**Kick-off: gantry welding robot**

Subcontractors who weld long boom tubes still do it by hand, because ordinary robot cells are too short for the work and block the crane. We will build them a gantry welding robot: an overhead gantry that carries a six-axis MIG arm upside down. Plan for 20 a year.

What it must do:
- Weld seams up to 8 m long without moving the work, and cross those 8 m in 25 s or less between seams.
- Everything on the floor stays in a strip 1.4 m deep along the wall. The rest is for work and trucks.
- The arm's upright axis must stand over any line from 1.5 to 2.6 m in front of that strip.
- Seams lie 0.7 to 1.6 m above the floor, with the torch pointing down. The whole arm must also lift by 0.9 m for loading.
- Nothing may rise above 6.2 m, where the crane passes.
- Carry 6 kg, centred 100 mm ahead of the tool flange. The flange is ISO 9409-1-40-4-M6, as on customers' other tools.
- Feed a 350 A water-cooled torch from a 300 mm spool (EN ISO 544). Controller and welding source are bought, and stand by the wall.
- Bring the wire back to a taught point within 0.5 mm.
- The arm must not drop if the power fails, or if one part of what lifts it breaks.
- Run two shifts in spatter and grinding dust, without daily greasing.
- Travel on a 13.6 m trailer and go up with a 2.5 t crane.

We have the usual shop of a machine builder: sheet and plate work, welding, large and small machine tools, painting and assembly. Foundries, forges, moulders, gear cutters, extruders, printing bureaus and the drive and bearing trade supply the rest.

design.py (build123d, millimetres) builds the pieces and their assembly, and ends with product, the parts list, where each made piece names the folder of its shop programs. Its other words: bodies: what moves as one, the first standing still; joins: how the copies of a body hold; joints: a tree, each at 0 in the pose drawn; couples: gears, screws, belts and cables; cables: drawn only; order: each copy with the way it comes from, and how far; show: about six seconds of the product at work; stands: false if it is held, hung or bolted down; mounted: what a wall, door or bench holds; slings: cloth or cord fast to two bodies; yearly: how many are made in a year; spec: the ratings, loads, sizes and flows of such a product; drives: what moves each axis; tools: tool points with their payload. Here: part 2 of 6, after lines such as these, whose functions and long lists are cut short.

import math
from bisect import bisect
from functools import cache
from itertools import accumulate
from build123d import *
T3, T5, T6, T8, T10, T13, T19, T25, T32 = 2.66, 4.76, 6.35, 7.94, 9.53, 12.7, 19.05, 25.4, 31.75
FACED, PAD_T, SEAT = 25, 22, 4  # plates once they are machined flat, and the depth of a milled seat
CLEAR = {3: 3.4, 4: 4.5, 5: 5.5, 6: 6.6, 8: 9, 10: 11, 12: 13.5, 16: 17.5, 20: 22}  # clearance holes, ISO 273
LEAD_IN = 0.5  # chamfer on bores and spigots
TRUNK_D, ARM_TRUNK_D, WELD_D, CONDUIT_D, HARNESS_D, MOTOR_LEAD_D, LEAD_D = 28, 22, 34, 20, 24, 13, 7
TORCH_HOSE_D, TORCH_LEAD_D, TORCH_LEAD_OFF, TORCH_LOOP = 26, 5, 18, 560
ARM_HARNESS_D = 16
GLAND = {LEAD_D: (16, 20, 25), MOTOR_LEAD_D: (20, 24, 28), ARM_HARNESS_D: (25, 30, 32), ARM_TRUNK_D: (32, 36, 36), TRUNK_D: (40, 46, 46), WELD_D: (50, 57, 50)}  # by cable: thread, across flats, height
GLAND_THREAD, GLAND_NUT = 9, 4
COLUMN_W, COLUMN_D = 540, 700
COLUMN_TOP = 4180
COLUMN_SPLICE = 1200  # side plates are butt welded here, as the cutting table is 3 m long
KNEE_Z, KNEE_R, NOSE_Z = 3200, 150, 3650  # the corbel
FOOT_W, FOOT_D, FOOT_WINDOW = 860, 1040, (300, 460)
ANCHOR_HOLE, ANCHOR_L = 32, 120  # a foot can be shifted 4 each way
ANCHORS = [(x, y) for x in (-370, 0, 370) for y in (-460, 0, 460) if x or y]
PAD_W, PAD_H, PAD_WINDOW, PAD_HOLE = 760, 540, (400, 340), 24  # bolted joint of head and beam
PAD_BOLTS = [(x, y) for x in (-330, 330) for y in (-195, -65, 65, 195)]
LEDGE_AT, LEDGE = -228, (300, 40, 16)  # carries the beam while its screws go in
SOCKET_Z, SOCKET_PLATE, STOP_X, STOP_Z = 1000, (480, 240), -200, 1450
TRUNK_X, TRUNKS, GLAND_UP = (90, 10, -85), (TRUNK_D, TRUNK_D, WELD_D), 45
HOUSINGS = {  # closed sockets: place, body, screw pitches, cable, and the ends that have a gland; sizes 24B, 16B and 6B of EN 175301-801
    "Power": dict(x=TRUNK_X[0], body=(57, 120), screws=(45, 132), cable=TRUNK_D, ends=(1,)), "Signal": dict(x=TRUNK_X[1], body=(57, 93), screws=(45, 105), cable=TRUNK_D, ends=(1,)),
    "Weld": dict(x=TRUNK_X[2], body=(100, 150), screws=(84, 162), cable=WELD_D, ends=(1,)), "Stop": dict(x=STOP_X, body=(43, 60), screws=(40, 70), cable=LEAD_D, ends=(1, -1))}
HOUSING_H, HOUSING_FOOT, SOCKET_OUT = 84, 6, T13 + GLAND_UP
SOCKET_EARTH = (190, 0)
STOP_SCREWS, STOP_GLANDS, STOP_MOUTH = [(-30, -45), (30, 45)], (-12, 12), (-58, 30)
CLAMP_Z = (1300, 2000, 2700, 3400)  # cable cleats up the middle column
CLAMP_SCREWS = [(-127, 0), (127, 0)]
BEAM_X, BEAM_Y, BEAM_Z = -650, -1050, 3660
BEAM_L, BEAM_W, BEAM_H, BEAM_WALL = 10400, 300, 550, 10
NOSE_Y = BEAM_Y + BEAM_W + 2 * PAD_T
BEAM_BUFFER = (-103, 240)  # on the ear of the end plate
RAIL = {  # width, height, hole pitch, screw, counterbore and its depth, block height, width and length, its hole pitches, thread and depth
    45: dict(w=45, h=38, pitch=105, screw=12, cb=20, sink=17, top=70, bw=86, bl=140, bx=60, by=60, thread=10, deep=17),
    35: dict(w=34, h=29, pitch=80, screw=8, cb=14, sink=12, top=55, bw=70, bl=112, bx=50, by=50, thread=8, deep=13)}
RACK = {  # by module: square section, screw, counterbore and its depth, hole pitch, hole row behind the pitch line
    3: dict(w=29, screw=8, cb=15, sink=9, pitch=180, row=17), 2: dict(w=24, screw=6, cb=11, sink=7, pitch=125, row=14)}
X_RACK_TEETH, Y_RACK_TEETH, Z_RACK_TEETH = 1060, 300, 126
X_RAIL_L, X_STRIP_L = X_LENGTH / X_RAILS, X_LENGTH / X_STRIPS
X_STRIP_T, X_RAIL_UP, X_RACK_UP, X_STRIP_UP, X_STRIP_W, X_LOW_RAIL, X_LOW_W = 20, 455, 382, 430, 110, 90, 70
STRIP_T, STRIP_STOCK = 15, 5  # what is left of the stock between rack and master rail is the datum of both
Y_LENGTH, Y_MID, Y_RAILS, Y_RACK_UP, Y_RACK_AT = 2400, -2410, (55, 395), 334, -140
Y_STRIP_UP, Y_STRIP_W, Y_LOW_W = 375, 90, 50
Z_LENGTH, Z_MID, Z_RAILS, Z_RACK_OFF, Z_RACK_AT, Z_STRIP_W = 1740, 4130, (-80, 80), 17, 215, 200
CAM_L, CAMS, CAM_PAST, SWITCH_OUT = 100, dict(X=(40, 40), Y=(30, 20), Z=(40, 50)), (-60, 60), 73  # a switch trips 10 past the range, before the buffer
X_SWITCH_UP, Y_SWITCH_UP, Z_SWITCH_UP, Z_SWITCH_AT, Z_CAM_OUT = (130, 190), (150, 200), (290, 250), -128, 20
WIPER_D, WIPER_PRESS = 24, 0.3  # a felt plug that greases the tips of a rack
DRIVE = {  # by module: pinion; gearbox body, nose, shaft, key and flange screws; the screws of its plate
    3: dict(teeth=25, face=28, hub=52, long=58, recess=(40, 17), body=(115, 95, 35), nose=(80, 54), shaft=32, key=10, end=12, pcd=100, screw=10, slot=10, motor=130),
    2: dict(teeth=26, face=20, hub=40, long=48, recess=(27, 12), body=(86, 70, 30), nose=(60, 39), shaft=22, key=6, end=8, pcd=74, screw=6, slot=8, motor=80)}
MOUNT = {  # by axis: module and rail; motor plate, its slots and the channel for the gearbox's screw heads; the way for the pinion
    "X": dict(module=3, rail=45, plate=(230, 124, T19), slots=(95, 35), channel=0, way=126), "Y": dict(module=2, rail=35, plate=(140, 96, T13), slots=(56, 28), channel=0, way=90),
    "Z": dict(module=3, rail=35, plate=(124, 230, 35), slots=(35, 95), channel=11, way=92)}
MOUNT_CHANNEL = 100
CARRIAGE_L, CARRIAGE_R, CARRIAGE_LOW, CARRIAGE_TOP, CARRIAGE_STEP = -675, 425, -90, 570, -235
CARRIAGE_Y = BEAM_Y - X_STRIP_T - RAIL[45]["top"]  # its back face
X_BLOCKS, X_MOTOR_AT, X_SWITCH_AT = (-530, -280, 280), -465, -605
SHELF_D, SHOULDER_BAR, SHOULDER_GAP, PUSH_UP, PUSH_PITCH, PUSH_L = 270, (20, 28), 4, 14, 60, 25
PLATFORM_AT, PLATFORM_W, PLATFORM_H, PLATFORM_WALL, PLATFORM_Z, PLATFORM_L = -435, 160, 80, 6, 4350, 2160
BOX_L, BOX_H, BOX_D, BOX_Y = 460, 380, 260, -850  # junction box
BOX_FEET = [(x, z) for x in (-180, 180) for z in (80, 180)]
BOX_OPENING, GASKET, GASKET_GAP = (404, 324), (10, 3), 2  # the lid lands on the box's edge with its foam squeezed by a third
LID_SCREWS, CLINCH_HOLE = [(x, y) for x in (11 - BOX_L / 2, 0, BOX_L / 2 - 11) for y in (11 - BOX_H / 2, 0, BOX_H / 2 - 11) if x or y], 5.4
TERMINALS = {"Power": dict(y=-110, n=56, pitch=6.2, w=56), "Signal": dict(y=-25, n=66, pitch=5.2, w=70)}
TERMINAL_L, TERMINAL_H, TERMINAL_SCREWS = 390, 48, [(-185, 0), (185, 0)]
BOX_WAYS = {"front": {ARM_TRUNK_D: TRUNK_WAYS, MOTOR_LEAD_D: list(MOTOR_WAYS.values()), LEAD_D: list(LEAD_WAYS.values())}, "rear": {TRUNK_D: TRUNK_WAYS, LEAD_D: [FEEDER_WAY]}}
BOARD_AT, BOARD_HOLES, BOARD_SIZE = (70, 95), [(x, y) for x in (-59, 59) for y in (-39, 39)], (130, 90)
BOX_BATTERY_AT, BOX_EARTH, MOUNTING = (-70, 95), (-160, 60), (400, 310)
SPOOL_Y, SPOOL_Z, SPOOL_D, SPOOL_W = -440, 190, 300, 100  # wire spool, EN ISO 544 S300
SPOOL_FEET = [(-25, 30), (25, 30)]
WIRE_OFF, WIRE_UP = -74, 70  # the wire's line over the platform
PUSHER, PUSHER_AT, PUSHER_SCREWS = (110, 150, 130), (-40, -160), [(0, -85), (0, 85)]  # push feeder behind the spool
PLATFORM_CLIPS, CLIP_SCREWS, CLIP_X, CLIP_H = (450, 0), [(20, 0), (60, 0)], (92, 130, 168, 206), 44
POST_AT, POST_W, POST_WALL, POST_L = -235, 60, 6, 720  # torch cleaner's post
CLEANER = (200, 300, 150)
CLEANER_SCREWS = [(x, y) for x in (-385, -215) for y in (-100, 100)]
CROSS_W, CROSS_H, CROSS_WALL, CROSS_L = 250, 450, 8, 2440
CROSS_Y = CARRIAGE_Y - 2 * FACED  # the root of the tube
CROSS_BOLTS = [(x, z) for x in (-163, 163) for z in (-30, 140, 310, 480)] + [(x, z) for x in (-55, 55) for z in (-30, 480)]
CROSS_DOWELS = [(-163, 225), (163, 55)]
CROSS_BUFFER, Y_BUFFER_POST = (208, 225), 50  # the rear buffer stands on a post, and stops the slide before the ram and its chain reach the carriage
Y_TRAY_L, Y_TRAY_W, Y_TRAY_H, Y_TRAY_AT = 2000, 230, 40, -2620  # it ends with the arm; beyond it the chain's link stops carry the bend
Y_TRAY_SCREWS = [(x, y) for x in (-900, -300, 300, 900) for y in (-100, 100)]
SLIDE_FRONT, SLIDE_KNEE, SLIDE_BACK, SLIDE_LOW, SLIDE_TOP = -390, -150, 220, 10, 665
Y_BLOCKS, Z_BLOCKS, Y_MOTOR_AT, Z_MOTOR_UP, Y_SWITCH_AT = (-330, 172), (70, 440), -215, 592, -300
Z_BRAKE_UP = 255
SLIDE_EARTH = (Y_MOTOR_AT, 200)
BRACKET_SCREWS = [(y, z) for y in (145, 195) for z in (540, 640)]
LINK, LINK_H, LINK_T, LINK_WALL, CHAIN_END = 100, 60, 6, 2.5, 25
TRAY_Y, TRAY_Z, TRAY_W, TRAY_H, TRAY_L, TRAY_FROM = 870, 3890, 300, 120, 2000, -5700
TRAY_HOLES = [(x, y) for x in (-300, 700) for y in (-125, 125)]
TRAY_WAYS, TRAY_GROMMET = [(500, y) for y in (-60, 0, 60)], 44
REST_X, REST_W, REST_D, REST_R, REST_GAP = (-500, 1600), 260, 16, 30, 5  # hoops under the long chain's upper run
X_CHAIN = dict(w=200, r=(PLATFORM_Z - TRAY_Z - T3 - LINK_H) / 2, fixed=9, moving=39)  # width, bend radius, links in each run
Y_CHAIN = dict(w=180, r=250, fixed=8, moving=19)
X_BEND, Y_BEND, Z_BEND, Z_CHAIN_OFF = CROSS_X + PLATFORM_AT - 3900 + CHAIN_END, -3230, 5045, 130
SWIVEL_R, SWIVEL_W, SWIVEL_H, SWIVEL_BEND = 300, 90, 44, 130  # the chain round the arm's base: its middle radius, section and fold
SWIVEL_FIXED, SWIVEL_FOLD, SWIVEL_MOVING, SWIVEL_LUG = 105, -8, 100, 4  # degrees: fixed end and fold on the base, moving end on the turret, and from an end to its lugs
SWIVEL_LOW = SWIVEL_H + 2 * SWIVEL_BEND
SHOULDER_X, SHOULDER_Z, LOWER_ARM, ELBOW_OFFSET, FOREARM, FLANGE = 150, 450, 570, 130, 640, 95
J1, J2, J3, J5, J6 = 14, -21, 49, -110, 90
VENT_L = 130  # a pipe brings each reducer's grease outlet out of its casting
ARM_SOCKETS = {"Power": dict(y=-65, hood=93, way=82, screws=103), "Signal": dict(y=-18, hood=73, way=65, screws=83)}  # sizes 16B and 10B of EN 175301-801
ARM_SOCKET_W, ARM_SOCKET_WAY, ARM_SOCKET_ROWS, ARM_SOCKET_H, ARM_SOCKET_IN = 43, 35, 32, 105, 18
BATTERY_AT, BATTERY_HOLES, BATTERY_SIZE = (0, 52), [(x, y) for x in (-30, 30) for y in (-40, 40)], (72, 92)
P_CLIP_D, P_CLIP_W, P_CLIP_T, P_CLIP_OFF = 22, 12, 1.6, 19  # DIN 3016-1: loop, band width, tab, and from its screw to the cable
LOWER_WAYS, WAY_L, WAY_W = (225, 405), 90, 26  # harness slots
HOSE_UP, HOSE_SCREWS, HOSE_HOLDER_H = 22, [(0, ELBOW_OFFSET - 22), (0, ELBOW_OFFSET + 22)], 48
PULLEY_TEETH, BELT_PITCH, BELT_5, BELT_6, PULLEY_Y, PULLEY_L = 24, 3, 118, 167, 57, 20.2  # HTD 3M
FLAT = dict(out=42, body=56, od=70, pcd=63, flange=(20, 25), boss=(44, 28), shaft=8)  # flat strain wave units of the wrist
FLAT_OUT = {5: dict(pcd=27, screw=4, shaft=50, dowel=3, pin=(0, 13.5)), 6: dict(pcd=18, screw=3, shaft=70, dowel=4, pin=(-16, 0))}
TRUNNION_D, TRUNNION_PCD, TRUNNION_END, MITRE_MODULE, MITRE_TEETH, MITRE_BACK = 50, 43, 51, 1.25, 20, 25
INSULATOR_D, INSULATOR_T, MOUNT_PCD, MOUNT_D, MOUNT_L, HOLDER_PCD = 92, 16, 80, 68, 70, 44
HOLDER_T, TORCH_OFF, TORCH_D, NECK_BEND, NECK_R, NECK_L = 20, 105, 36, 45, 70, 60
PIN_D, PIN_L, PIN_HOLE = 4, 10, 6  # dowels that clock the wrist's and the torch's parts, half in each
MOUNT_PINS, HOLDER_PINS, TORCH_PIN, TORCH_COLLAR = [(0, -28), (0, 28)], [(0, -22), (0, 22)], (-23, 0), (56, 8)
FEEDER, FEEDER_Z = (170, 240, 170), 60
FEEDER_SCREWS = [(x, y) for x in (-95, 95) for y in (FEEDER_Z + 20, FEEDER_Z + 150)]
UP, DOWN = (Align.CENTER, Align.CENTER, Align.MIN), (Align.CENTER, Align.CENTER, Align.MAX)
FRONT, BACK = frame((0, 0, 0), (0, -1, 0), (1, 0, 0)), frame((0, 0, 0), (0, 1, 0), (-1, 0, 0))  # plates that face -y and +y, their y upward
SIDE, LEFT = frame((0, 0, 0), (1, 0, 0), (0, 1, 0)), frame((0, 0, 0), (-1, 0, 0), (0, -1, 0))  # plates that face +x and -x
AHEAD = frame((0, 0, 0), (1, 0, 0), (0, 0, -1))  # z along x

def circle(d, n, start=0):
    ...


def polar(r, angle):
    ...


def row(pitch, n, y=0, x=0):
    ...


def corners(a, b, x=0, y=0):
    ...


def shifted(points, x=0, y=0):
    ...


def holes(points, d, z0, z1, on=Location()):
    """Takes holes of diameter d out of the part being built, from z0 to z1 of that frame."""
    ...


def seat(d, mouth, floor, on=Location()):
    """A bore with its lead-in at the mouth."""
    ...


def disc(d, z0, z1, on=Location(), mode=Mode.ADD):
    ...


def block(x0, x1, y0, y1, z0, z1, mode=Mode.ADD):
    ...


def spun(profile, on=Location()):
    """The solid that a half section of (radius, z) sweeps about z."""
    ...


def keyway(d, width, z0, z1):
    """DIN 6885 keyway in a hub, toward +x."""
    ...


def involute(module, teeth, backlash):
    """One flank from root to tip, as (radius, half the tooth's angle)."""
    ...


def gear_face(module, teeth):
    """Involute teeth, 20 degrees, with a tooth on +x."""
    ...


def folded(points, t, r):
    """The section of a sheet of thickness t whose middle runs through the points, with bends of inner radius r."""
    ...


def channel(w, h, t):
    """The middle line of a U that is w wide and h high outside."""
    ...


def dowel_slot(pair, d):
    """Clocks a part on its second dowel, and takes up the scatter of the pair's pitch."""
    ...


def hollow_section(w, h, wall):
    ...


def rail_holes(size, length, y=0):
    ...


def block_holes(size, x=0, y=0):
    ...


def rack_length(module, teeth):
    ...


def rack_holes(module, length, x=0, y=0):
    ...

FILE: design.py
def make_flat_input(axis):
    end, d = FLAT_OUT[axis]["shaft"], FLAT["shaft"]
    with BuildPart() as shaft:
        disc(d, 14.2, end)
        chamfer(shaft.edges().sort_by(Axis.Z)[-1], LEAD_IN)
        disc(30, 14.2, 21)  # wave generator
        block(d / 2 - 0.5, d, -d, d, end - 16, end, Mode.SUBTRACT)
    return shaft.part


@cache
def make_bearing_ring(bore, outside, width, outer):
    """One ring of a deep groove ball bearing, the outer one with all the room of its balls and cage"""
    wall = (outside - bore) / 2
    with BuildPart() as ring:
        disc(outside if outer else bore + 0.64 * wall, 0, width)
        Hole((bore + 0.66 * wall if outer else bore) / 2)
    return ring.part


def make_shaft_seal():
    """Lip seal 60 x 80 x 8, DIN 3760 A."""
    with BuildPart() as seal:
        add(spun([(39.3, 0), (40, 0.8), (40, 7.2), (39.3, 8), (37.6, 8), (37.2, 7.6), (37.2, 2.2), (32.4, 2.2), (32, 3.4), (32.9, 6.4), (32.4, 7.6), (31.8, 7.6), (30, 5.8), (31.6, 2.2), (31.8, 0)]))
    return seal.part


PULLEY_R = PULLEY_TEETH * BELT_PITCH / (2 * math.pi)


@cache
def make_pulley(outer):
    """HTD 3M pulley for a 9 mm belt: teeth from z = 0, the hub above them, and one flange, on the hub's side or the other. Its round grooves are drawn with straight flanks"""
    with BuildSketch() as groove:
        Polygon((0.3, 1), (-1.28, 0.92), (-1.28, -0.92), (0.3, -1), align=None)
    with BuildPart() as pulley:
        with BuildSketch():
            Circle(PULLEY_R - 0.38)
            with PolarLocations(PULLEY_R - 0.38, PULLEY_TEETH):
                add(groove.sketch, mode=Mode.SUBTRACT)
        extrude(amount=12.7)
        disc(26, *((11.5, 12.7) if outer else (0, 1.2)))
        disc(16, 12.7, PULLEY_L)
        Hole(4)
        holes([(0, 0)], 4, 0, 9, Pos(0, 0, 16.5) * AHEAD)
    return pulley.part


@cache
def make_set_screw(d, length):
    """ISO 4026."""
    with BuildPart() as screw:
        Cylinder(d / 2, length, align=DOWN)
        with BuildSketch():
            RegularPolygon(d / 4, 6, major_radius=False)
        extrude(amount=-d / 2, mode=Mode.SUBTRACT)
    return screw.part


def make_belt(teeth):
    """HTD 3M belt round two equal pulleys, one at the origin and one on -x. The teeth that lie in the pulleys are left off"""
    centres = (teeth - PULLEY_TEETH) * BELT_PITCH / 2
    with BuildPart() as belt:
        with BuildSketch():
            with Locations((-centres / 2, 0)):
                SlotCenterToCenter(centres, 2 * PULLEY_R + 1.6)
                SlotCenterToCenter(centres, 2 * PULLEY_R - 0.76, mode=Mode.SUBTRACT)
            with Locations(*[p for side in (-1, 1) for p in row(BELT_PITCH, int(centres / BELT_PITCH) - 4, side * (PULLEY_R - 0.8), -centres / 2)]):
                Rectangle(1.7, 1.4)  # teeth of the free runs
        extrude(amount=4.5, both=True)
    return belt.part


@cache
def make_mitre_gear():
    """Straight mitre gear: the cones' apex at the origin, the hub toward +z, a tooth on +x."""
    r, face, s = MITRE_MODULE * MITRE_TEETH / 2, 0.68, math.sqrt(0.5)
    flank = involute(MITRE_MODULE, MITRE_TEETH / s, 0.2)
    flank[0] = (flank[0][0] - 0.4, flank[0][1])
    on_back_cone = lambda rho, a, f: Vector(rho * math.cos(a) * s, rho * math.sin(a), 2 * r - rho * math.cos(a) * s) * f
    wires = [Wire.make_polygon([on_back_cone(rho, side * a, f) for side in (1, -1) for rho, a in flank[::side]]) for f in (1, face)]
    root = r - 1.25 * MITRE_MODULE * s
    with BuildPart() as gear:
        add(spun([(4, face * (2 * r - root)), (face * root, face * (2 * r - root)), (root + 0.02, 2 * r - root + 0.02), (9, 2 * r - 9 + 0.04), (9, MITRE_BACK), (4, MITRE_BACK)]))
        with PolarLocations(0, MITRE_TEETH):
            add(Solid.make_loft(wires, ruled=True))
        holes([(0, 0)], 4, 0, 10, Pos(0, 0, MITRE_BACK - 4) * AHEAD)
    return gear.part


def chain_screws(chain, run):
    """The two screws of an end link, along and across the chain."""
    return [(CHAIN_END - LINK * chain[run], side * (chain["w"] / 2 - 20)) for side in (-1, 1)]


def make_chain(chain):
    """Cable chain: the bend's centre at the origin, the bend toward +x, the fixed run at -y. Its links are drawn as one, without their ribs and pins"""
    r, half = chain["r"], chain["w"] / 2
    bend = round(math.pi * r / LINK)
    pins = [Vector(-LINK * k, -r) for k in range(chain["fixed"], 0, -1)] + [Vector(r * math.sin(math.pi * k / bend), -r * math.cos(math.pi * k / bend)) for k in range(bend + 1)]
    pins += [Vector(-LINK * k, r) for k in range(1, chain["moving"] + 1)]
    links = [Pos((a + b) / 2) * Rot(0, 0, math.degrees(math.atan2((b - a).Y, (b - a).X))) for a, b in zip(pins, pins[1:])]
    with BuildPart() as part:
        with BuildSketch(Plane.XY.offset(-half)) as plates:
            with Locations(*links):
                Polygon(*[(sx * x, sy * y) for sx, sy in ((1, 1), (-1, 1), (-1, -1), (1, -1)) for x, y in ((56, 18), (42, LINK_H / 2))[::sx * sy]], align=None)
        extrude(amount=LINK_WALL)
        mirror(about=Plane.XY)
        with BuildSketch():
            with Locations(*links[1:-1]):
                with Locations((0, LINK_H / 2 - LINK_WALL), (0, LINK_WALL - LINK_H / 2)):
                    Rectangle(44, LINK_WALL - 1)  # crossbars
            with Locations(links[0], links[-1]):
                with Locations((0, (LINK_T - LINK_H) / 2)):
                    Rectangle(80, LINK_T)  # end brackets
        extrude(amount=half - 1, both=True)
        holes(chain_screws(chain, "fixed"), CLEAR[6], r, r + LINK_H, FRONT)
        holes(chain_screws(chain, "moving"), CLEAR[6], -r, -r - LINK_H, FRONT)
    return part.part


def swivel_lugs(end):
    """The two screws at that end of the swivel chain."""
    return [polar(SWIVEL_R + side * (SWIVEL_W / 2 + 10), end - SWIVEL_LUG) for side in (-1, 1)]


def make_swivel_chain():
    """Closed, self-supporting chain for a turning axis, in the base's frame. Its links are drawn as one, without their seams and pins"""
    fold = Rot(0, 0, SWIVEL_FOLD)
    with BuildSketch() as links:
        Rectangle(SWIVEL_W, SWIVEL_H)
        Rectangle(SWIVEL_W - 2 * LINK_WALL, SWIVEL_H - 2 * LINK_WALL, mode=Mode.SUBTRACT)
    upper, lower = (fold * Pos(SWIVEL_R, 0, z) * FRONT * links.face() for z in (SWIVEL_H / 2, SWIVEL_LOW - SWIVEL_H / 2))
    with BuildPart() as part:
        revolve(upper, Axis((0, 0, SWIVEL_LOW / 2), (*polar(-1, SWIVEL_FOLD), 0)), 180)
        for face, end, z in ((upper, SWIVEL_FIXED, 0), (lower, SWIVEL_MOVING + J1, SWIVEL_LOW - LINK_T)):
            revolve(face, Axis.Z, end - SWIVEL_FOLD)
            with Locations(*[Pos(x, y, z) * Rot(0, 0, end - SWIVEL_LUG) for x, y in swivel_lugs(end)]):
                Box(23, 24, LINK_T, align=UP)
            holes(swivel_lugs(end), CLEAR[6], z, z + LINK_T)
    return part.part


@cache
def make_buffer(d, height, stud):
    with BuildPart() as buffer:
        Cylinder(d / 2, height, align=UP)
        fillet(buffer.edges().sort_by(Axis.Z)[-1], d / 6)
        disc(stud, 0, -12)
    return buffer.part


@cache
def make_switch():
    """M12 x 1 inductive switch with its lock nut on z = 0."""
    with BuildPart() as switch:
        disc(12, -SWITCH_OUT, 12)
        disc(9, 12, 22)
        with BuildSketch():
            RegularPolygon(8.5, 6, major_radius=False)
        extrude(amount=4)
    return switch.part


@cache
def make_grommet(d, panel):
    with BuildPart() as grommet:
        add(spun([(d / 2 - 4, -2), (d / 2 + 1, -2), (d / 2 + 1, 0), (d / 2, 0), (d / 2, panel), (d / 2 + 3, panel), (d / 2 + 2, panel + 3), (d / 2 - 4, panel + 3)]))
    return grommet.part


def make_p_clip():
    """Rubber-lined clip, DIN 3016-1, closed on the arm's harness; origin under its screw."""
    loop = Pos(P_CLIP_OFF, 0, P_CLIP_D / 2) * FRONT
    with BuildPart() as clip:
        block(-P_CLIP_W / 2, P_CLIP_OFF, -P_CLIP_W / 2, P_CLIP_W / 2, 0, P_CLIP_T)
        disc(P_CLIP_D, -P_CLIP_W / 2, P_CLIP_W / 2, loop)
        holes([(0, 0)], ARM_HARNESS_D, -P_CLIP_W / 2, P_CLIP_W / 2, loop)
        holes([(0, 0)], CLEAR[5], 0, P_CLIP_T)
    return clip.part


def make_slot_grommet():
    """Lines a harness slot of the lower arm; z from the arm's inner face."""
    with BuildPart() as grommet:
        for z, height, lip in ((2, 2, 3), (4, 10, 0), (14, 2, 3)):
            with BuildSketch(Plane.XY.offset(z)):
                SlotOverall(WAY_L + 2 * lip, WAY_W + 2 * lip)
                SlotOverall(WAY_L - 4, WAY_W - 4, mode=Mode.SUBTRACT)
            extrude(amount=height)
    return grommet.part


@cache
def make_grease_nipple():
    """DIN 71412 A, M6."""
    with BuildPart() as nipple:
        add(spun([(0, -5.5), (3, -5.5), (3, 3), (2.45, 4.4), (2.45, 5.8), (3.25, 6.8), (3.25, 7.9), (1.6, 10.5), (0, 10.5)]))
        with BuildSketch():
            RegularPolygon(3.5, 6, major_radius=False)
        extrude(amount=3)
    return nipple.part


def make_grease_port():
    """Nipple on a taper thread M10 x 1, with a tail for a 6 mm hose."""
    with BuildPart() as port:
        add(spun([(0, -24), (4, -24), (4, -13), (5, -13), (5, 0), (0, 0)]))
        with BuildSketch():
            RegularPolygon(7, 6, major_radius=False)
        extrude(amount=7)
        with Locations((0, 0, 7)):
            add(make_grease_nipple())
    return port.part


ELBOW_UP, ELBOW_OUT = 11, 18


@cache
def make_hose_elbow(d):
    """Swivel elbow for a 6 mm grease hose, which leaves toward +x."""
    with BuildPart() as elbow:
        disc(d, -5.5, 0)
        with BuildSketch():
            RegularPolygon(d / 2 + 2, 6, major_radius=False)
        extrude(amount=4)
        disc(11, 4, ELBOW_UP + 6)
        disc(10, 0, ELBOW_OUT, Pos(0, 0, ELBOW_UP) * AHEAD)
    return elbow.part


@cache
def make_vent_pipe():
    """Extension pipe, M6 outside and inside, with flats at its outer end."""
    with BuildPart() as pipe:
        disc(6, -8, 0)
        disc(8, 0, VENT_L - 14)
        with BuildSketch(Plane.XY.offset(VENT_L)):
            RegularPolygon(4, 6, major_radius=False, rotation=30)
        extrude(amount=-14)
        Hole(1.5)
        holes([(0, 0)], 6, VENT_L, VENT_L - 13)
    return pipe.part


@cache
def make_wiper(reach):
    """Felt plug on a hollow M12 stem, which brings the grease to it."""
    with BuildPart() as wiper:
        add(spun([(1.5, -10), (6, -10), (6, 0), (9, 0), (9, reach - 26), (WIPER_D / 2, reach - 26), (WIPER_D / 2, reach), (0, reach), (0, reach - 8), (1.5, reach - 8)]))
    return wiper.part


@cache
def make_gland(cable):
    """Cable gland, EN 62444, with its seal closed on the cable."""
    d, flats, height = GLAND[cable]
    with BuildPart() as gland:
        add(spun([(0, -GLAND_THREAD), (d / 2, -GLAND_THREAD), (d / 2, height - 6), (d / 2 - 3, height), (0, height)]))
        for z0, z1 in ((0, 4), (0.4 * height, 0.75 * height)):
            with BuildSketch(Plane.XY.offset(z0)):
                RegularPolygon(flats / 2, 6, major_radius=False)
            extrude(amount=z1 - z0)
        Hole(cable / 2 + 0.1)
    return gland.part


@cache
def make_gland_nut(cable):
    d, flats, _ = GLAND[cable]
    with BuildPart() as nut:
        with BuildSketch():
            RegularPolygon(flats / 2, 6, major_radius=False)
            Circle(d / 2, mode=Mode.SUBTRACT)
        extrude(amount=GLAND_NUT)
    return nut.part


@cache
def make_standoff():
    """M3 x 10 + 6."""
    with BuildPart() as post:
        with BuildSketch():
            RegularPolygon(2.75, 6, major_radius=False)
        extrude(amount=10)
        disc(3, 0, -6)
        holes([(0, 0)], 3, 10, 3)
    return post.part


def housing_screws(kind, x=0):
    return corners(*(pitch / 2 for pitch in HOUSINGS[kind]["screws"]), x)


def housing_entries(kind):
    """The frames of its glands, z outward."""
    return [Pos(0, end * HOUSINGS[kind]["body"][1] / 2, GLAND_UP) * (BACK if end > 0 else FRONT) for end in HOUSINGS[kind]["ends"]]


def make_housing(kind):
    """Closed surface housing with its keyed insert and locking lever; the weld pack's has sockets for current, gas, water and control instead."""
    s = HOUSINGS[kind]
    (w, length), (across, along) = s["body"], s["screws"]
    with BuildPart() as housing:
        with BuildSketch():
            RectangleRounded(max(w, across + 12), along + 12, 4)
        extrude(amount=HOUSING_FOOT)
        with BuildSketch():
            RectangleRounded(w, length, 2)
        extrude(amount=HOUSING_H)
        if kind == "Weld":
            for x, y, d in ((0, 35, 42), (-30, -15, 18), (0, -15, 18), (30, -15, 18), (0, -50, 26)):
                disc(d, HOUSING_H, HOUSING_H + 16, Pos(x, y))
                holes([(x, y)], d / 3, HOUSING_H, HOUSING_H + 16)
        else:
            block(-17, 17, 5 - length / 2, length / 2 - 5, HOUSING_H - 10, HOUSING_H, Mode.SUBTRACT)
            block(13, 17, -2, 2, HOUSING_H - 10, HOUSING_H)  # key
            block(w / 2, w / 2 + 6, 8 - length / 2, length / 2 - 8, HOUSING_H - 22, HOUSING_H + 6)  # lever
        for entry in housing_entries(kind):
            holes([(0, 0)], GLAND[s["cable"]][0], 0, -GLAND_THREAD - 3, entry)
        holes(housing_screws(kind), CLEAR[5], 0, HOUSING_FOOT)
    return housing.part


def arm_socket_screws(kind, x=0, y=0):
    return corners(ARM_SOCKETS[kind]["screws"] / 2, ARM_SOCKET_ROWS / 2, x, y)


def make_arm_socket(kind):
    """Bulkhead housing with its keyed insert. Its hood and gland are drawn locked on it, as one"""
    s = ARM_SOCKETS[kind]
    with BuildPart() as socket:
        with BuildSketch():
            RectangleRounded(s["screws"] + 10, ARM_SOCKET_W, 3)
        extrude(amount=4)
        with BuildSketch():
            RectangleRounded(s["hood"], ARM_SOCKET_W, 6)
        extrude(amount=ARM_SOCKET_H)
        chamfer(socket.faces().sort_by(Axis.Z)[-1].edges(), 2)
        with BuildSketch():
            RectangleRounded(s["way"] - 3, ARM_SOCKET_WAY - 3, 4)
        extrude(amount=-ARM_SOCKET_IN)
        with Locations((0, 0, ARM_SOCKET_H)):
            add(make_gland(ARM_TRUNK_D))
        holes(arm_socket_screws(kind), CLEAR[4], 0, 4)
    return socket.part


def make_cleat():
    """Three-way cable cleat."""
    with BuildPart() as cleat:
        block(-140, 140, -15, 15, 0, 10)
        block(-115, 115, -15, 15, 0, SOCKET_OUT + 28)
        for x, d in zip(TRUNK_X, TRUNKS):
            holes([(x, SOCKET_OUT)], d + 0.5, -15, 15, FRONT)
        holes(CLAMP_SCREWS, CLEAR[6], 0, 10)
    return cleat.part


def make_stop_box():
    with BuildPart() as box:
        with BuildSketch():
            RectangleRounded(76, 106, 6)
        extrude(amount=5)
        with BuildSketch():
            RectangleRounded(72, 72, 6)
        extrude(amount=58)
        for x in STOP_GLANDS:
            disc(18, 0, -STOP_MOUTH[0], Pos(x, 0, STOP_MOUTH[1]) * FRONT)
        holes(STOP_SCREWS, CLEAR[5], 0, 5)
    return box.part


def make_stop_button():
    with BuildPart() as button:
        disc(40, 72, 86)
        fillet(button.edges().sort_by(Axis.Z)[-1], 8)
        disc(26, 58, 72)
    return button.part


def make_terminals(kind):
    """A row of terminals on 35 mm rail, EN 60715."""
    s = TERMINALS[kind]
    with BuildPart() as rail:
        block(-TERMINAL_L / 2, TERMINAL_L / 2, -17.5, 17.5, 0, 7.5)
        with Locations(*[(x, 0, 7.5) for x, _ in row(s["pitch"], s["n"])]):
            Box(s["pitch"] - 0.4, s["w"], TERMINAL_H - 7.5, align=UP)
        holes(TERMINAL_SCREWS, CLEAR[5], 0, 7.5)
    return rail.part


def make_spool():
    """Covered spool holder with its brake hub; it hangs on its axle's M12 thread at z = 0."""
    with BuildPart() as spool:
        disc(SPOOL_D + 30, 12, SPOOL_W + 36)
        fillet(spool.edges().filter_by(GeomType.CIRCLE), 14)
        disc(70, 0, SPOOL_W + 46)
        holes([(0, 0)], 12, 0, 30)
    return spool.part


def make_pusher():
    """Push feeder: it draws the wire off the spool and pushes it into the conduit with a set force, so that the turret's feeder sets the speed alone."""
    w, length, h = PUSHER
    with BuildPart() as feeder:
        block(-w / 2, w / 2, -length / 2, length / 2, 0, h)
        chamfer(feeder.faces().sort_by(Axis.Z)[-1].edges(), 8)
        block(-15, 15, -length / 2 - 20, length / 2 + 20, 0, 6)
        disc(CONDUIT_D + 8, -length / 2 - 20, length / 2 + 20, Pos(WIRE_OFF - PUSHER_AT[0], 0, WIRE_UP) * BACK)
        holes(PUSHER_SCREWS, CLEAR[6], 0, 6)
    return feeder.part


@cache
def make_lubricator():
    """Grease cartridge on its M12 stub."""
    with BuildPart() as cartridge:
        add(spun([(0, -10), (6, -10), (6, 0), (12, 0), (12, 10), (38, 28), (38, 120), (32, 128), (0, 128)]))
    return cartridge.part


def make_cleaner():
    """Torch cleaning station: reamer motor, nozzle clamp and wire cutter on a back plate."""
    w, h, d = CLEANER
    with BuildPart() as station:
        block(-w / 2, w / 2, -h / 2 + 30, h / 2 - 30, 0, 8)
        block(-65, 65, -h / 2 + 40, 40, 8, d)
        chamfer(station.faces().sort_by(Axis.Z)[-1].edges(), 10)
        disc(70, -h / 2 + 45, -h / 2 - 30, Pos(0, 0, 85) * BACK)
        disc(16, 40, 85, Pos(0, 0, 85) * BACK)
        block(-60, 60, 95, 125, 8, d - 10)
        holes([(0, 0)], 30, 90, 130, Pos(0, 0, 85) * BACK)
        holes(shifted(CLEANER_SCREWS, 300), CLEAR[8], 0, 8)
    return station.part


def make_feeder():
    """Four-roll wire feeder: back on z = 0, motor and torch socket on its sides."""
    d, w, h = FEEDER
    with BuildPart() as feeder:
        block(-w / 2, w / 2, 0, h, 0, d - 40)
        chamfer(feeder.edges().filter_by(Axis.Z) + feeder.faces().sort_by(Axis.Z)[-1].edges(), 12)
        disc(80, d - 40, d + 20, Pos(-40, h / 2))
        disc(48, h, h + 25, Pos(60, 0, 65) * BACK)
        disc(80, w / 2, w / 2 + 20, Pos(0, 70, 75) * Rot(0, -90, 0))
        holes(shifted(FEEDER_SCREWS, 0, -FEEDER_Z), 6, 0, 14)
    return feeder.part


def make_splitter():
    """Harness distributor with keyed plugs, on two feet."""
    with BuildPart() as box:
        block(-38, 38, -16, 16, 0, 4)
        block(-23, 23, -18, 18, 0, 64)
        chamfer(box.faces().sort_by(Axis.Z)[-1].edges(), 3)
        holes(row(60, 2), CLEAR[5], 0, 4)
    return box.part


def make_trunk_clip():
    """Stacking clamp for the three trunks and the wire conduit, which run along y."""
    with BuildPart() as clip:
        block(10, CLIP_X[0], -15, 15, 0, 10)
        block(CLIP_X[0] - 20, CLIP_X[-1] + 16, -15, 15, 0, CLIP_H)
        for x, d in zip(CLIP_X, (*TRUNKS, CONDUIT_D)):
            holes([(x, CLIP_H / 2)], d + 0.5, -15, 15, FRONT)
        holes(CLIP_SCREWS, CLEAR[6], 0, 10)
    return clip.part


def make_hose_holder():
    """Two-part holder in which the torch's hose and the collision switch's lead slide; they run along x."""
    with BuildPart() as holder:
        block(-15, 15, ELBOW_OFFSET - 30, ELBOW_OFFSET + 30, 0, HOSE_HOLDER_H)
        holes([(ELBOW_OFFSET, HOSE_UP)], TORCH_HOSE_D + 1, -15, 15, SIDE)
        holes([(ELBOW_OFFSET, HOSE_UP + TORCH_LEAD_OFF)], TORCH_LEAD_D + 1, -15, 15, SIDE)
        holes(HOSE_SCREWS, CLEAR[6], 0, HOSE_HOLDER_H)
    return holder.part


def make_collision_mount():
    with BuildPart() as mount:
        disc(INSULATOR_D, 0, 6)
        disc(MOUNT_D, 0, MOUNT_L - 18)
        disc(MOUNT_D - 10, 0, MOUNT_L)
        chamfer(mount.edges().sort_by(Axis.Z)[-1], 1)
        holes(circle(MOUNT_PCD, 4), CLEAR[5], 0, 6)
        holes(circle(HOLDER_PCD, 4, 45), 5, MOUNT_L, MOUNT_L - 14)
        holes(MOUNT_PINS, PIN_D, 0, PIN_HOLE)
        holes(HOLDER_PINS, PIN_D, MOUNT_L, MOUNT_L - PIN_HOLE)
    return mount.part


def make_torch_body():
    """Robot torch: z = 0 at the holder's near face. Its collar stops on the far one, where a dowel clocks it."""
    with BuildPart() as handle:
        add(spun([(0, -70), (14, -70), (TORCH_D / 2, -45), (TORCH_D / 2, 36), (13, 44), (0, 44)]))
        disc(TORCH_COLLAR[0], HOLDER_T, HOLDER_T + TORCH_COLLAR[1])
        holes([TORCH_PIN], PIN_D, HOLDER_T, HOLDER_T + PIN_HOLE)
    return handle.part


NECK_TURN = Pos(-NECK_R, 0, 44 + NECK_L) * Rot(0, -NECK_BEND, 0) * Pos(NECK_R, 0, 0)  # the end of the swan neck's bend
TIP_L = (TORCH_OFF - NECK_R * (1 - math.cos(math.radians(NECK_BEND)))) / math.sin(math.radians(NECK_BEND))  # the wire meets the flange's axis


def make_torch_neck():
    with BuildPart() as neck:
        disc(20, 44, 44 + NECK_L)
        add(Solid.revolve(Face(Wire.make_circle(10, Plane.XY.offset(44 + NECK_L))), NECK_BEND, Axis((-NECK_R, 0, 44 + NECK_L), (0, -1, 0))))
        disc(20, 0, TIP_L - 90, NECK_TURN)
    return neck.part


def make_torch_nozzle():
    """Gas nozzle, contact tip and 1.2 mm wire."""
    with BuildPart() as nozzle:
        add(spun([(0, -90), (13, -90), (13, -45), (9.5, -15), (8, -15), (8, -40), (4, -40), (3, -17), (0.6, -17), (0.6, 0), (0, 0)]))
    return nozzle.part


# ---- Column: a welded box whose head reaches forward to the beam
INNER_W = COLUMN_W - 2 * T6
CORBEL = math.atan2(-NOSE_Y, NOSE_Z - KNEE_Z)  # the corbel's lean from upright
KNEE_IN = T6 / 2 * math.tan(CORBEL / 2)


def make_foot_plate():
    with BuildPart() as plate:
        with BuildSketch():
            RectangleRounded(FOOT_W, FOOT_D, 20)
            RectangleRounded(*FOOT_WINDOW, 60, mode=Mode.SUBTRACT)
        extrude(amount=T25)
        holes(ANCHORS, ANCHOR_HOLE, 0, T25)
    return plate.part


@cache
def make_rib(w, h):
    with BuildPart() as rib:
        with BuildSketch():
            Polygon((15, 0), (w, 0), (w, 20), (20, h), (0, h), (0, 15), align=None)
        extrude(amount=T13 / 2, both=True)
    return rib.part


@cache
def make_plate(w, h, t):
    """A plain rectangle that stands on its x axis."""
    with BuildPart() as plate:
        block(-w / 2, w / 2, 0, h, 0, t)
    return plate.part


def make_column_side():
    with BuildPart() as side:
        with BuildSketch():
            Polygon((0, 0), (COLUMN_D, 0), (COLUMN_D, COLUMN_TOP - COLUMN_SPLICE), (NOSE_Y, COLUMN_TOP - COLUMN_SPLICE), (NOSE_Y, NOSE_Z - COLUMN_SPLICE), (0, KNEE_Z - COLUMN_SPLICE), align=None)
            fillet(vertices().sort_by_distance((0, KNEE_Z - COLUMN_SPLICE))[0], KNEE_R)
        extrude(amount=T6)
    return side.part


def make_column_front():
    nose = (NOSE_Y + T6 / 2 * math.cos(CORBEL), NOSE_Z - COLUMN_SPLICE + T6 / 2 * math.sin(CORBEL))
    with BuildPart() as front:
        with BuildSketch(Plane.YZ):
            add(folded([(T6 / 2, 0), (T6 / 2, KNEE_Z - COLUMN_SPLICE + KNEE_IN), nose], T6, KNEE_R))
        extrude(amount=INNER_W / 2, both=True)
    return front.part


CLEAT_SCREWS = [p for z in CLAMP_Z for p in shifted(CLAMP_SCREWS, 0, z - COLUMN_SPLICE)]
STATION_SCREWS = shifted(STOP_SCREWS, STOP_X, STOP_Z - COLUMN_SPLICE)


def make_column_back():
    with BuildPart() as back:
        add(make_plate(INNER_W, COLUMN_TOP - COLUMN_SPLICE, T6))
        holes(CLEAT_SCREWS, 6, 0, T6)
        holes(STATION_SCREWS, 5, 0, T6)
    return back.part


def make_diaphragm():
    """Stiffens the column and backs its butt weld.."""
    with BuildPart() as plate:
        Box(INNER_W, COLUMN_D - 2 * T6, T6)
        Hole(150)
    return plate.part


def make_head_pad():
    """Faced once the column is welded, but for the land under the ledge."""
    with BuildPart() as pad:
        with BuildSketch():
            Rectangle(PAD_W, PAD_H)
            RectangleRounded(*PAD_WINDOW, 40, mode=Mode.SUBTRACT)
        extrude(amount=PAD_T)
        block(-PAD_W / 2, PAD_W / 2, -PAD_H / 2, LEDGE_AT, PAD_T, T25)
        holes(PAD_BOLTS, PAD_HOLE, 0, PAD_T)
    return pad.part


def make_tray_bracket():
    with BuildPart() as bracket:
        extrude(hollow_section(POST_W, POST_W, POST_WALL), TRAY_Y - COLUMN_D + TRAY_W / 2 + 10)
        holes([(0, TRAY_Y - COLUMN_D + y) for y in (TRAY_HOLES[0][1], TRAY_HOLES[1][1])], 6, -POST_W / 2, POST_WALL - POST_W / 2, FRONT)
    return bracket.part


SOCKET_SCREWS = [p for kind, s in HOUSINGS.items() for p in housing_screws(kind, s["x"])]


def make_socket_plate():
    with BuildPart() as plate:
        Box(*SOCKET_PLATE, T13, align=UP)
        holes(SOCKET_SCREWS, 5, 0, T13)
        holes([SOCKET_EARTH], 6, 0, T13)
    return plate.part


# ---- Beam
def make_beam_length(length):
    """Each length gets its diaphragms through its open ends before the four are butt welded."""
    with BuildPart() as tube:
        extrude(hollow_section(BEAM_W, BEAM_H, BEAM_WALL), length)
    return tube.part


def make_beam_diaphragm():
    """Keeps the section square under the cross arm's overhang."""
    with BuildPart() as plate:
        with BuildSketch():
            RectangleRounded(BEAM_W - 2 * BEAM_WALL, BEAM_H - 2 * BEAM_WALL, 25)
            Circle(60, mode=Mode.SUBTRACT)
        extrude(amount=T8 / 2, both=True)
    return plate.part


def make_beam_end():
    x, y = BEAM_BUFFER
    with BuildPart() as plate:
        with BuildSketch():
            Polygon((-8, -8), (BEAM_W + 8, -8), (BEAM_W + 8, BEAM_H + 8), (-8, BEAM_H + 8), (-8, y + 90), (x - 45, y + 45), (x - 45, y - 45), (-8, y - 90), align=None)
        extrude(amount=T13)
        holes([BEAM_BUFFER], 12, 0, T13)
        holes([(BEAM_W / 2, 40)], 12.5, 0, T13)  # vent
    return plate.part


def make_beam_pad():
    """The three are faced in line once the beam is welded; z = 0 is the face, and the lower edge rests on the ledge."""
    with BuildPart() as pad:
        with BuildSketch():
            with Locations((0, LEDGE_AT)):
                Rectangle(PAD_W, PAD_H / 2 - 16 - LEDGE_AT, align=(Align.CENTER, Align.MIN))
            RectangleRounded(*PAD_WINDOW, 40, mode=Mode.SUBTRACT)
        extrude(amount=PAD_T)
        holes(PAD_BOLTS, 20, 0, PAD_T)
    return pad.part


def datum(module, pitch_line, rail, middle):
    """From a rack's back to the side of the rail next to it."""
    return (pitch_line + RACK[module]["w"] - module, middle - RAIL[rail]["w"] / 2)


X_RACK_L, Y_RACK_L, Z_RACK_L = rack_length(3, X_RACK_TEETH), rack_length(2, Y_RACK_TEETH), rack_length(3, Z_RACK_TEETH)

STRIPS = {  # length, width and milled thickness; the datum rib; tapped holes by thread
    "X": ((X_STRIP_L, X_STRIP_W, X_STRIP_T), datum(3, X_RACK_UP - X_STRIP_UP, 45, X_RAIL_UP - X_STRIP_UP),
          {12: rail_holes(45, X_STRIP_L, X_RAIL_UP - X_STRIP_UP), 8: rack_holes(3, X_STRIP_L, 0, X_RACK_UP - X_STRIP_UP)}),
    "X low": ((X_STRIP_L, X_LOW_W, X_STRIP_T), (-X_LOW_W / 2, -RAIL[45]["w"] / 2), {12: rail_holes(45, X_STRIP_L)}),
    "Y": ((Y_LENGTH, Y_STRIP_W, STRIP_T), datum(2, Y_RACK_UP - Y_STRIP_UP, 35, Y_RAILS[1] - Y_STRIP_UP),
          {8: rail_holes(35, Y_LENGTH, Y_RAILS[1] - Y_STRIP_UP), 6: rack_holes(2, Y_RACK_L, Y_RACK_AT, Y_RACK_UP - Y_STRIP_UP)}),
    "Y low": ((Y_LENGTH, Y_LOW_W, STRIP_T), None, {8: rail_holes(35, Y_LENGTH)}),
    "Z": ((Z_LENGTH, Z_STRIP_W, STRIP_T), datum(3, Z_RACK_OFF, 35, Z_RAILS[1]), {8: [p for y in Z_RAILS for p in rail_holes(35, Z_LENGTH, y)] + rack_holes(3, Z_RACK_L, Z_RACK_AT, Z_RACK_OFF)})}


def make_strip(name):
    """Flat bar under rail and rack. Its seats are milled and tapped once its girder is welded and stress relieved; a rail without a datum is set parallel by running the slide along it."""
    (length, width, t), rib, threads = STRIPS[name]
    with BuildPart() as bar:
        Box(length, width, t, align=UP)
        if rib:
            block(-length / 2, length / 2, *rib, t, t + STRIP_STOCK)
        for d, points in threads.items():
            holes(points, d, 0, t)  # the drill runs on into the girder's wall, which is drawn whole
    return bar.part


@cache
def make_cam(axis):
    """Trips an overtravel switch.."""
    with BuildPart() as cam:
        Box(CAM_L, *CAMS[axis], align=UP)
    return cam.part


X_CHAIN_SCREWS = [(X_BEND - u - TRAY_FROM - 2.5 * TRAY_L, v) for u, v in chain_screws(X_CHAIN, "fixed")]


def make_tray():
    with BuildPart() as tray:
        with BuildSketch(Plane.YZ):
            add(folded(channel(TRAY_W, TRAY_H, T3), T3, 4))
        extrude(amount=TRAY_L / 2, both=True)
        holes(TRAY_HOLES + X_CHAIN_SCREWS, CLEAR[6], 0, T3)
        holes(TRAY_WAYS, TRAY_GROMMET, 0, T3)
    return tray.part


def make_tray_strap():
    with BuildPart() as strap:
        with BuildSketch(Plane.YZ):
            add(folded(channel(TRAY_W + 2 * T5, TRAY_H, T5), T5, 4 + T3))
        extrude(amount=20, both=True)
    return strap.part


REST_H = 2 * X_CHAIN["r"] - REST_GAP - REST_D / 2


def make_chain_rest():
    """Stands in the tray and carries the chain's upper run when this is long.."""
    with BuildPart() as hoop:
        with BuildLine(Plane.YZ) as path:
            FilletPolyline((-REST_W / 2, 0), (-REST_W / 2, REST_H), (REST_W / 2, REST_H), (REST_W / 2, 0), radius=REST_R)
        with BuildSketch():
            with Locations((0, -REST_W / 2)):
                Circle(REST_D / 2)
        sweep(path=path.line)
    return hoop.part


# ---- Drives of the three slides
def pinion_radius(module):
    return module * DRIVE[module]["teeth"] / 2


def plate_slots(axis, x=0, y=0, turned=False):
    return corners(*MOUNT[axis]["slots"][::-1 if turned else 1], x, y)


def make_motor_plate(axis):
    """Its slots set the pinion's mesh.."""
    m = MOUNT[axis]
    s, (w, h, t) = DRIVE[m["module"]], m["plate"]
    with BuildPart() as plate:
        with BuildSketch():
            Rectangle(w, h)
            with Locations(*plate_slots(axis)):
                SlotCenterToCenter(4, CLEAR[s["slot"]], rotation=90, mode=Mode.SUBTRACT)
        extrude(amount=t)
        if m["channel"]:
            block(-w / 2, w / 2, -MOUNT_CHANNEL / 2, MOUNT_CHANNEL / 2, t - m["channel"], t, Mode.SUBTRACT)
        seat(s["nose"][0], 0, t)
        holes(circle(s["pcd"], 4, 45), CLEAR[s["screw"]], 0, t)
    return plate.part


def wiper_line(module, pitch_line):
    return pitch_line - module - WIPER_D / 2 + WIPER_PRESS


@cache
def make_pinion(module):
    s = DRIVE[module]
    with BuildPart() as pinion:
        with Locations((0, 0, s["long"] - s["face"])):
            add(Solid.extrude(gear_face(module, s["teeth"]), (0, 0, s["face"])))
        disc(s["hub"], 0, s["long"] - s["face"])
        seat(s["shaft"], 0, s["long"])
        holes([(0, 0)], s["recess"][0], s["long"] - s["recess"][1], s["long"])
        keyway(s["shaft"], s["key"], 0, s["long"] - s["recess"][1])
    return pinion.part


# ---- Carriage
X_PINION_UP, Y_PINION_UP, Z_PINION_OFF = X_RACK_UP - pinion_radius(3), Y_RACK_UP - pinion_radius(2), Z_RACK_OFF - pinion_radius(3)
X_BLOCK_SCREWS = [p for x in X_BLOCKS for p in block_holes(45, x, X_RAIL_UP)]
X_SWITCHES, X_LUBRICATOR = [(X_SWITCH_AT, y) for y in X_SWITCH_UP], (-270, wiper_line(3, X_RACK_UP))
SHELF_RAIL = BEAM_Y + X_LOW_RAIL - CARRIAGE_Y + FACED
SHELF_SCREWS = [p for x in X_BLOCKS for p in block_holes(45, x, SHELF_RAIL)]
X_SEAT, SHELF_SEAT = (X_RAIL_UP - 50, X_RAIL_UP + RAIL[45]["bw"] / 2), SHELF_RAIL - RAIL[45]["bw"] / 2 - 2  # the upper seat's edge rests on the blocks
PUSH_SCREWS = [p for x in X_BLOCKS for p in row(PUSH_PITCH, 2, PUSH_UP, x)]


def make_carriage_plate():
    """z = 0 is the blocks' seat; this and the front are milled once the carriage is welded."""
    top = PLATFORM_Z - BEAM_Z
    with BuildPart() as plate:
        with BuildSketch(Plane.XY.offset(-SEAT)):
            Polygon((CARRIAGE_L, CARRIAGE_LOW), (CARRIAGE_R, CARRIAGE_LOW), (CARRIAGE_R, CARRIAGE_TOP), (CARRIAGE_STEP, CARRIAGE_TOP), (CARRIAGE_STEP - 100, top), (CARRIAGE_L + 60, top),
                    (CARRIAGE_L, top - 60), align=None)
        extrude(amount=SEAT + FACED)
        block(CARRIAGE_L, CARRIAGE_R, *X_SEAT, -SEAT, 0, Mode.SUBTRACT)
        holes([(X_MOTOR_AT, X_PINION_UP)], MOUNT["X"]["way"], -SEAT, FACED)
        holes([(0, CROSS_H / 2)], 180, -SEAT, FACED)
        holes(X_BLOCK_SCREWS, CLEAR[10], -SEAT, FACED)
        holes(CROSS_BOLTS, 16, -SEAT, FACED)
        holes(CROSS_DOWELS, 12, -SEAT, FACED)
        holes(plate_slots("X", X_MOTOR_AT, X_PINION_UP), 10, -SEAT, FACED)
        holes([*X_SWITCHES, X_LUBRICATOR], 12, -SEAT, FACED)
        holes(shifted(PUSH_SCREWS, 0, CARRIAGE_LOW), CLEAR[10], -SEAT, FACED)  # for the push screws' key
    return plate.part


def make_carriage_shelf():
    """Reaches under the beam to the lower rail; its seat is milled square to the plate's once the carriage is welded."""
    with BuildPart() as shelf:
        block(CARRIAGE_L, CARRIAGE_R, 0, SHELF_D, 0, T25)
        block(CARRIAGE_L, CARRIAGE_R, SHELF_SEAT, SHELF_D, T25 - SEAT, T25, Mode.SUBTRACT)
        holes(SHELF_SCREWS, CLEAR[10], 0, T25)
    return shelf.part


def make_shelf_shoulder():
    """Its screws are brought up to the lower blocks where these run free, and push them with the cross arm's overhang.."""
    with BuildPart() as bar:
        block(CARRIAGE_L, CARRIAGE_R, -SHOULDER_BAR[0], 0, 0, SHOULDER_BAR[1])
        holes(PUSH_SCREWS, 10, 0, SHOULDER_BAR[0], FRONT)
    return bar.part


def make_block_shim():
    """Ground to the gap that is measured under its block.."""
    with BuildPart() as shim:
        Box(100, RAIL[45]["bw"] - 2, SEAT, align=UP)
        holes(block_holes(45), CLEAR[10], 0, SEAT)
    return shim.part


PLATFORM_Y = CARRIAGE_Y - FACED
PLATFORM_BOX = [(BOX_D / 2 - z, BOX_Y - PLATFORM_Y - x) for x, z in BOX_FEET]
PLATFORM_SPOOL = [(v + 15, SPOOL_Y - PLATFORM_Y + u) for u, v in SPOOL_FEET]
PLATFORM_TOP = PLATFORM_BOX + PLATFORM_SPOOL + shifted(PUSHER_SCREWS, PUSHER_AT[0], PUSHER_AT[1] - PLATFORM_Y) + [p for y in PLATFORM_CLIPS for p in shifted(CLIP_SCREWS, 0, y - PLATFORM_Y)]
PLATFORM_CHAIN = [(0, TRAY_Y - PLATFORM_Y + v) for _, v in chain_screws(X_CHAIN, "moving")]


def make_platform():
    """Carries junction box and spool, and drives the long chain."""
    with BuildPart() as tube:
        with BuildSketch(Plane.XZ):
            add(hollow_section(PLATFORM_W, PLATFORM_H, PLATFORM_WALL))
        extrude(amount=-PLATFORM_L)
        holes(PLATFORM_TOP, 6, 0, PLATFORM_H)
        holes(PLATFORM_CHAIN, 6, 0, -PLATFORM_H)
    return tube.part


def make_box_shell():
    with BuildPart() as shell:
        with BuildSketch(Plane.YZ):
            add(folded(channel(BOX_H, BOX_D, T3), T3, 3))
        extrude(amount=BOX_L / 2 - T3, both=True)
        holes(BOX_FEET, CLEAR[6], BOX_H / 2 - T3, BOX_H / 2, FRONT)
    return shell.part


def make_box_rim():
    """Welded inside the box's mouth."""
    with BuildPart() as rim:
        with BuildSketch():
            Rectangle(BOX_L - 2 * T3, BOX_H - 2 * T3)
            RectangleRounded(*BOX_OPENING, 6, mode=Mode.SUBTRACT)
        extrude(amount=T3)
        holes(LID_SCREWS, CLINCH_HOLE, 0, T3)
    return rim.part


def make_lid_gasket():
    """Foam strip, at its free thickness.."""
    w, h = (side + 2 for side in BOX_OPENING)
    with BuildPart() as gasket:
        with BuildSketch():
            RectangleRounded(w + 2 * GASKET[0], h + 2 * GASKET[0], 7 + GASKET[0])
            RectangleRounded(w, h, 7, mode=Mode.SUBTRACT)
        extrude(amount=GASKET[1])
    return gasket.part


BOARD_SCREWS, BOX_BATTERY_SCREWS = shifted(BOARD_HOLES, *BOARD_AT), shifted(BATTERY_HOLES, *BOX_BATTERY_AT)
RAIL_SCREWS = [p for s in TERMINALS.values() for p in shifted(TERMINAL_SCREWS, 0, s["y"])]


def make_mounting_plate():
    """Takes the threads of terminal rails, boards and earth screw, so that no hole goes through the box.."""
    with BuildPart() as plate:
        Box(*MOUNTING, T8, align=UP)
        holes(BOARD_SCREWS + BOX_BATTERY_SCREWS, 3, 0, T8)
        holes(RAIL_SCREWS, 5, 0, T8)
        holes([BOX_EARTH], 6, 0, T8)
    return plate.part


def make_box_end(which):
    with BuildPart() as end:
        with BuildSketch():
            Rectangle(BOX_D, BOX_H, align=(Align.MIN, Align.CENTER))
            fillet(vertices().group_by(Axis.X)[0], 3 + T3)
        extrude(amount=T3)
        for cable, points in BOX_WAYS[which].items():
            holes(points, GLAND[cable][0] + 0.5, 0, T3)
    return end.part


def make_box_lid():
    with BuildPart() as lid:
        with BuildSketch():
            RectangleRounded(BOX_L, BOX_H, 3)
        extrude(amount=T3)
        holes(LID_SCREWS, CLEAR[4], 0, T3)
    return lid.part


def make_spool_bracket():
    with BuildPart() as bracket:
        with BuildSketch(Plane.XZ):
            add(folded([(T6 / 2, SPOOL_Z + 40), (T6 / 2, T6 / 2), (70, T6 / 2)], T6, 8))
        extrude(amount=45, both=True)
        holes([(v + 15, u) for u, v in SPOOL_FEET], CLEAR[6], 0, T6)
        holes([(0, SPOOL_Z)], CLEAR[12], 0, T6, SIDE)
    return bracket.part


def make_cleaner_post():
    with BuildPart() as post:
        extrude(hollow_section(POST_W, POST_W, POST_WALL), -POST_L)
    return post.part


def make_cleaner_plate():
    with BuildPart() as plate:
        with BuildSketch():
            Polygon((20, -25), (20, 25), (-195, 25), (-195, 120), (-405, 120), (-405, -120), (-195, -120), (-195, -25), align=None)
            fillet(vertices(), 10)
        extrude(amount=T8)
        holes(CLEANER_SCREWS, 8, 0, T8)
    return plate.part


# ---- Cross arm
Y_CHAIN_SCREWS = [(Y_BEND - u - Y_TRAY_AT, v) for u, v in chain_screws(Y_CHAIN, "fixed")]


def make_cross_arm():
    with BuildPart() as tube:
        with BuildSketch(Plane.XZ):
            add(hollow_section(CROSS_W, CROSS_H, CROSS_WALL))
        extrude(amount=CROSS_L)
        holes([(v, Y_TRAY_AT - CROSS_Y + u) for u, v in Y_TRAY_SCREWS + Y_CHAIN_SCREWS], 6, 0, CROSS_H)
    return tube.part


def make_cross_flange():
    """Faced square to the rails' seats once the arm is welded."""
    with BuildPart() as flange:
        with BuildSketch():
            with Locations((20, CROSS_H / 2)):
                RectangleRounded(430, CROSS_H + 120, 15)
        extrude(amount=FACED)
        holes([(0, CROSS_H / 2)], 180, 0, FACED)
        holes(CROSS_BOLTS, CLEAR[16], 0, FACED)
        holes(CROSS_DOWELS[:1], 12, 0, FACED)
        extrude(dowel_slot(CROSS_DOWELS, 12), FACED, mode=Mode.SUBTRACT)
    return flange.part


def make_cross_end():
    """Its top stays under the chain, which rolls out over it."""
    (x, y), w = CROSS_BUFFER, CROSS_W / 2 + 10
    with BuildPart() as plate:
        with BuildSketch():
            Polygon((-w, -10), (w, -10), (w, y - 45), (x + 25, y - 25), (x + 25, y + 25), (w, y + 45), (w, CROSS_H - 3), (-w, CROSS_H - 3), align=None)
        extrude(amount=T13)
        holes([CROSS_BUFFER], 8, 0, T13)
    return plate.part


def make_y_tray():
    with BuildPart() as tray:
        with BuildSketch(Plane.YZ):
            add(folded(channel(Y_TRAY_W, Y_TRAY_H, T3), T3, 3))
        extrude(amount=Y_TRAY_L / 2, both=True)
        holes(Y_TRAY_SCREWS + Y_CHAIN_SCREWS, CLEAR[6], 0, T3)
    return tray.part


# ---- Y slide and ram
Y_BLOCK_SCREWS = [p for x in Y_BLOCKS for y in Y_RAILS for p in block_holes(35, x, y)]
Z_BLOCK_SCREWS = [p for x in Z_RAILS for y in (*Z_BLOCKS, Z_BRAKE_UP) for p in block_holes(35, x, y)]
Y_SWITCHES, Z_SWITCHES, Z_BRAKES = [(Y_SWITCH_AT, y) for y in Y_SWITCH_UP], [(Z_SWITCH_AT, y) for y in Z_SWITCH_UP], [(x, Z_BRAKE_UP) for x in Z_RAILS]
Y_LUBRICATOR, Z_LUBRICATOR, Z_WIPER = (-340, wiper_line(2, Y_RACK_UP)), (-215, 500), (wiper_line(3, Z_RACK_OFF), 500)
SLIDE_MOTORS = {"Y": (Y_MOTOR_AT, Y_PINION_UP), "Z": (Z_PINION_OFF, Z_MOTOR_UP)}


def make_slide_plate():
    """Ground flat on both faces."""
    with BuildPart() as plate:
        with BuildSketch():
            Polygon((SLIDE_FRONT, SLIDE_LOW), (SLIDE_BACK, SLIDE_LOW), (SLIDE_BACK, SLIDE_TOP), (SLIDE_KNEE, SLIDE_TOP), (SLIDE_FRONT, CROSS_H), align=None)
        extrude(amount=FACED)
        for axis, at in SLIDE_MOTORS.items():
            holes([at], MOUNT[axis]["way"], 0, FACED)
            holes(plate_slots(axis, *at, axis == "Z"), DRIVE[MOUNT[axis]["module"]]["slot"], 0, FACED)
        holes(Y_BLOCK_SCREWS + Z_BLOCK_SCREWS, CLEAR[8], 0, FACED)
        holes(Z_BRAKES, CLEAR[12], 0, FACED)  # for their leads
        holes(BRACKET_SCREWS, 8, 0, FACED)
        holes([*Y_SWITCHES, *Z_SWITCHES, Y_LUBRICATOR, Z_LUBRICATOR, Z_WIPER], 12, 0, FACED)
        holes([SLIDE_EARTH], 6, FACED, FACED - 14)
    return plate.part
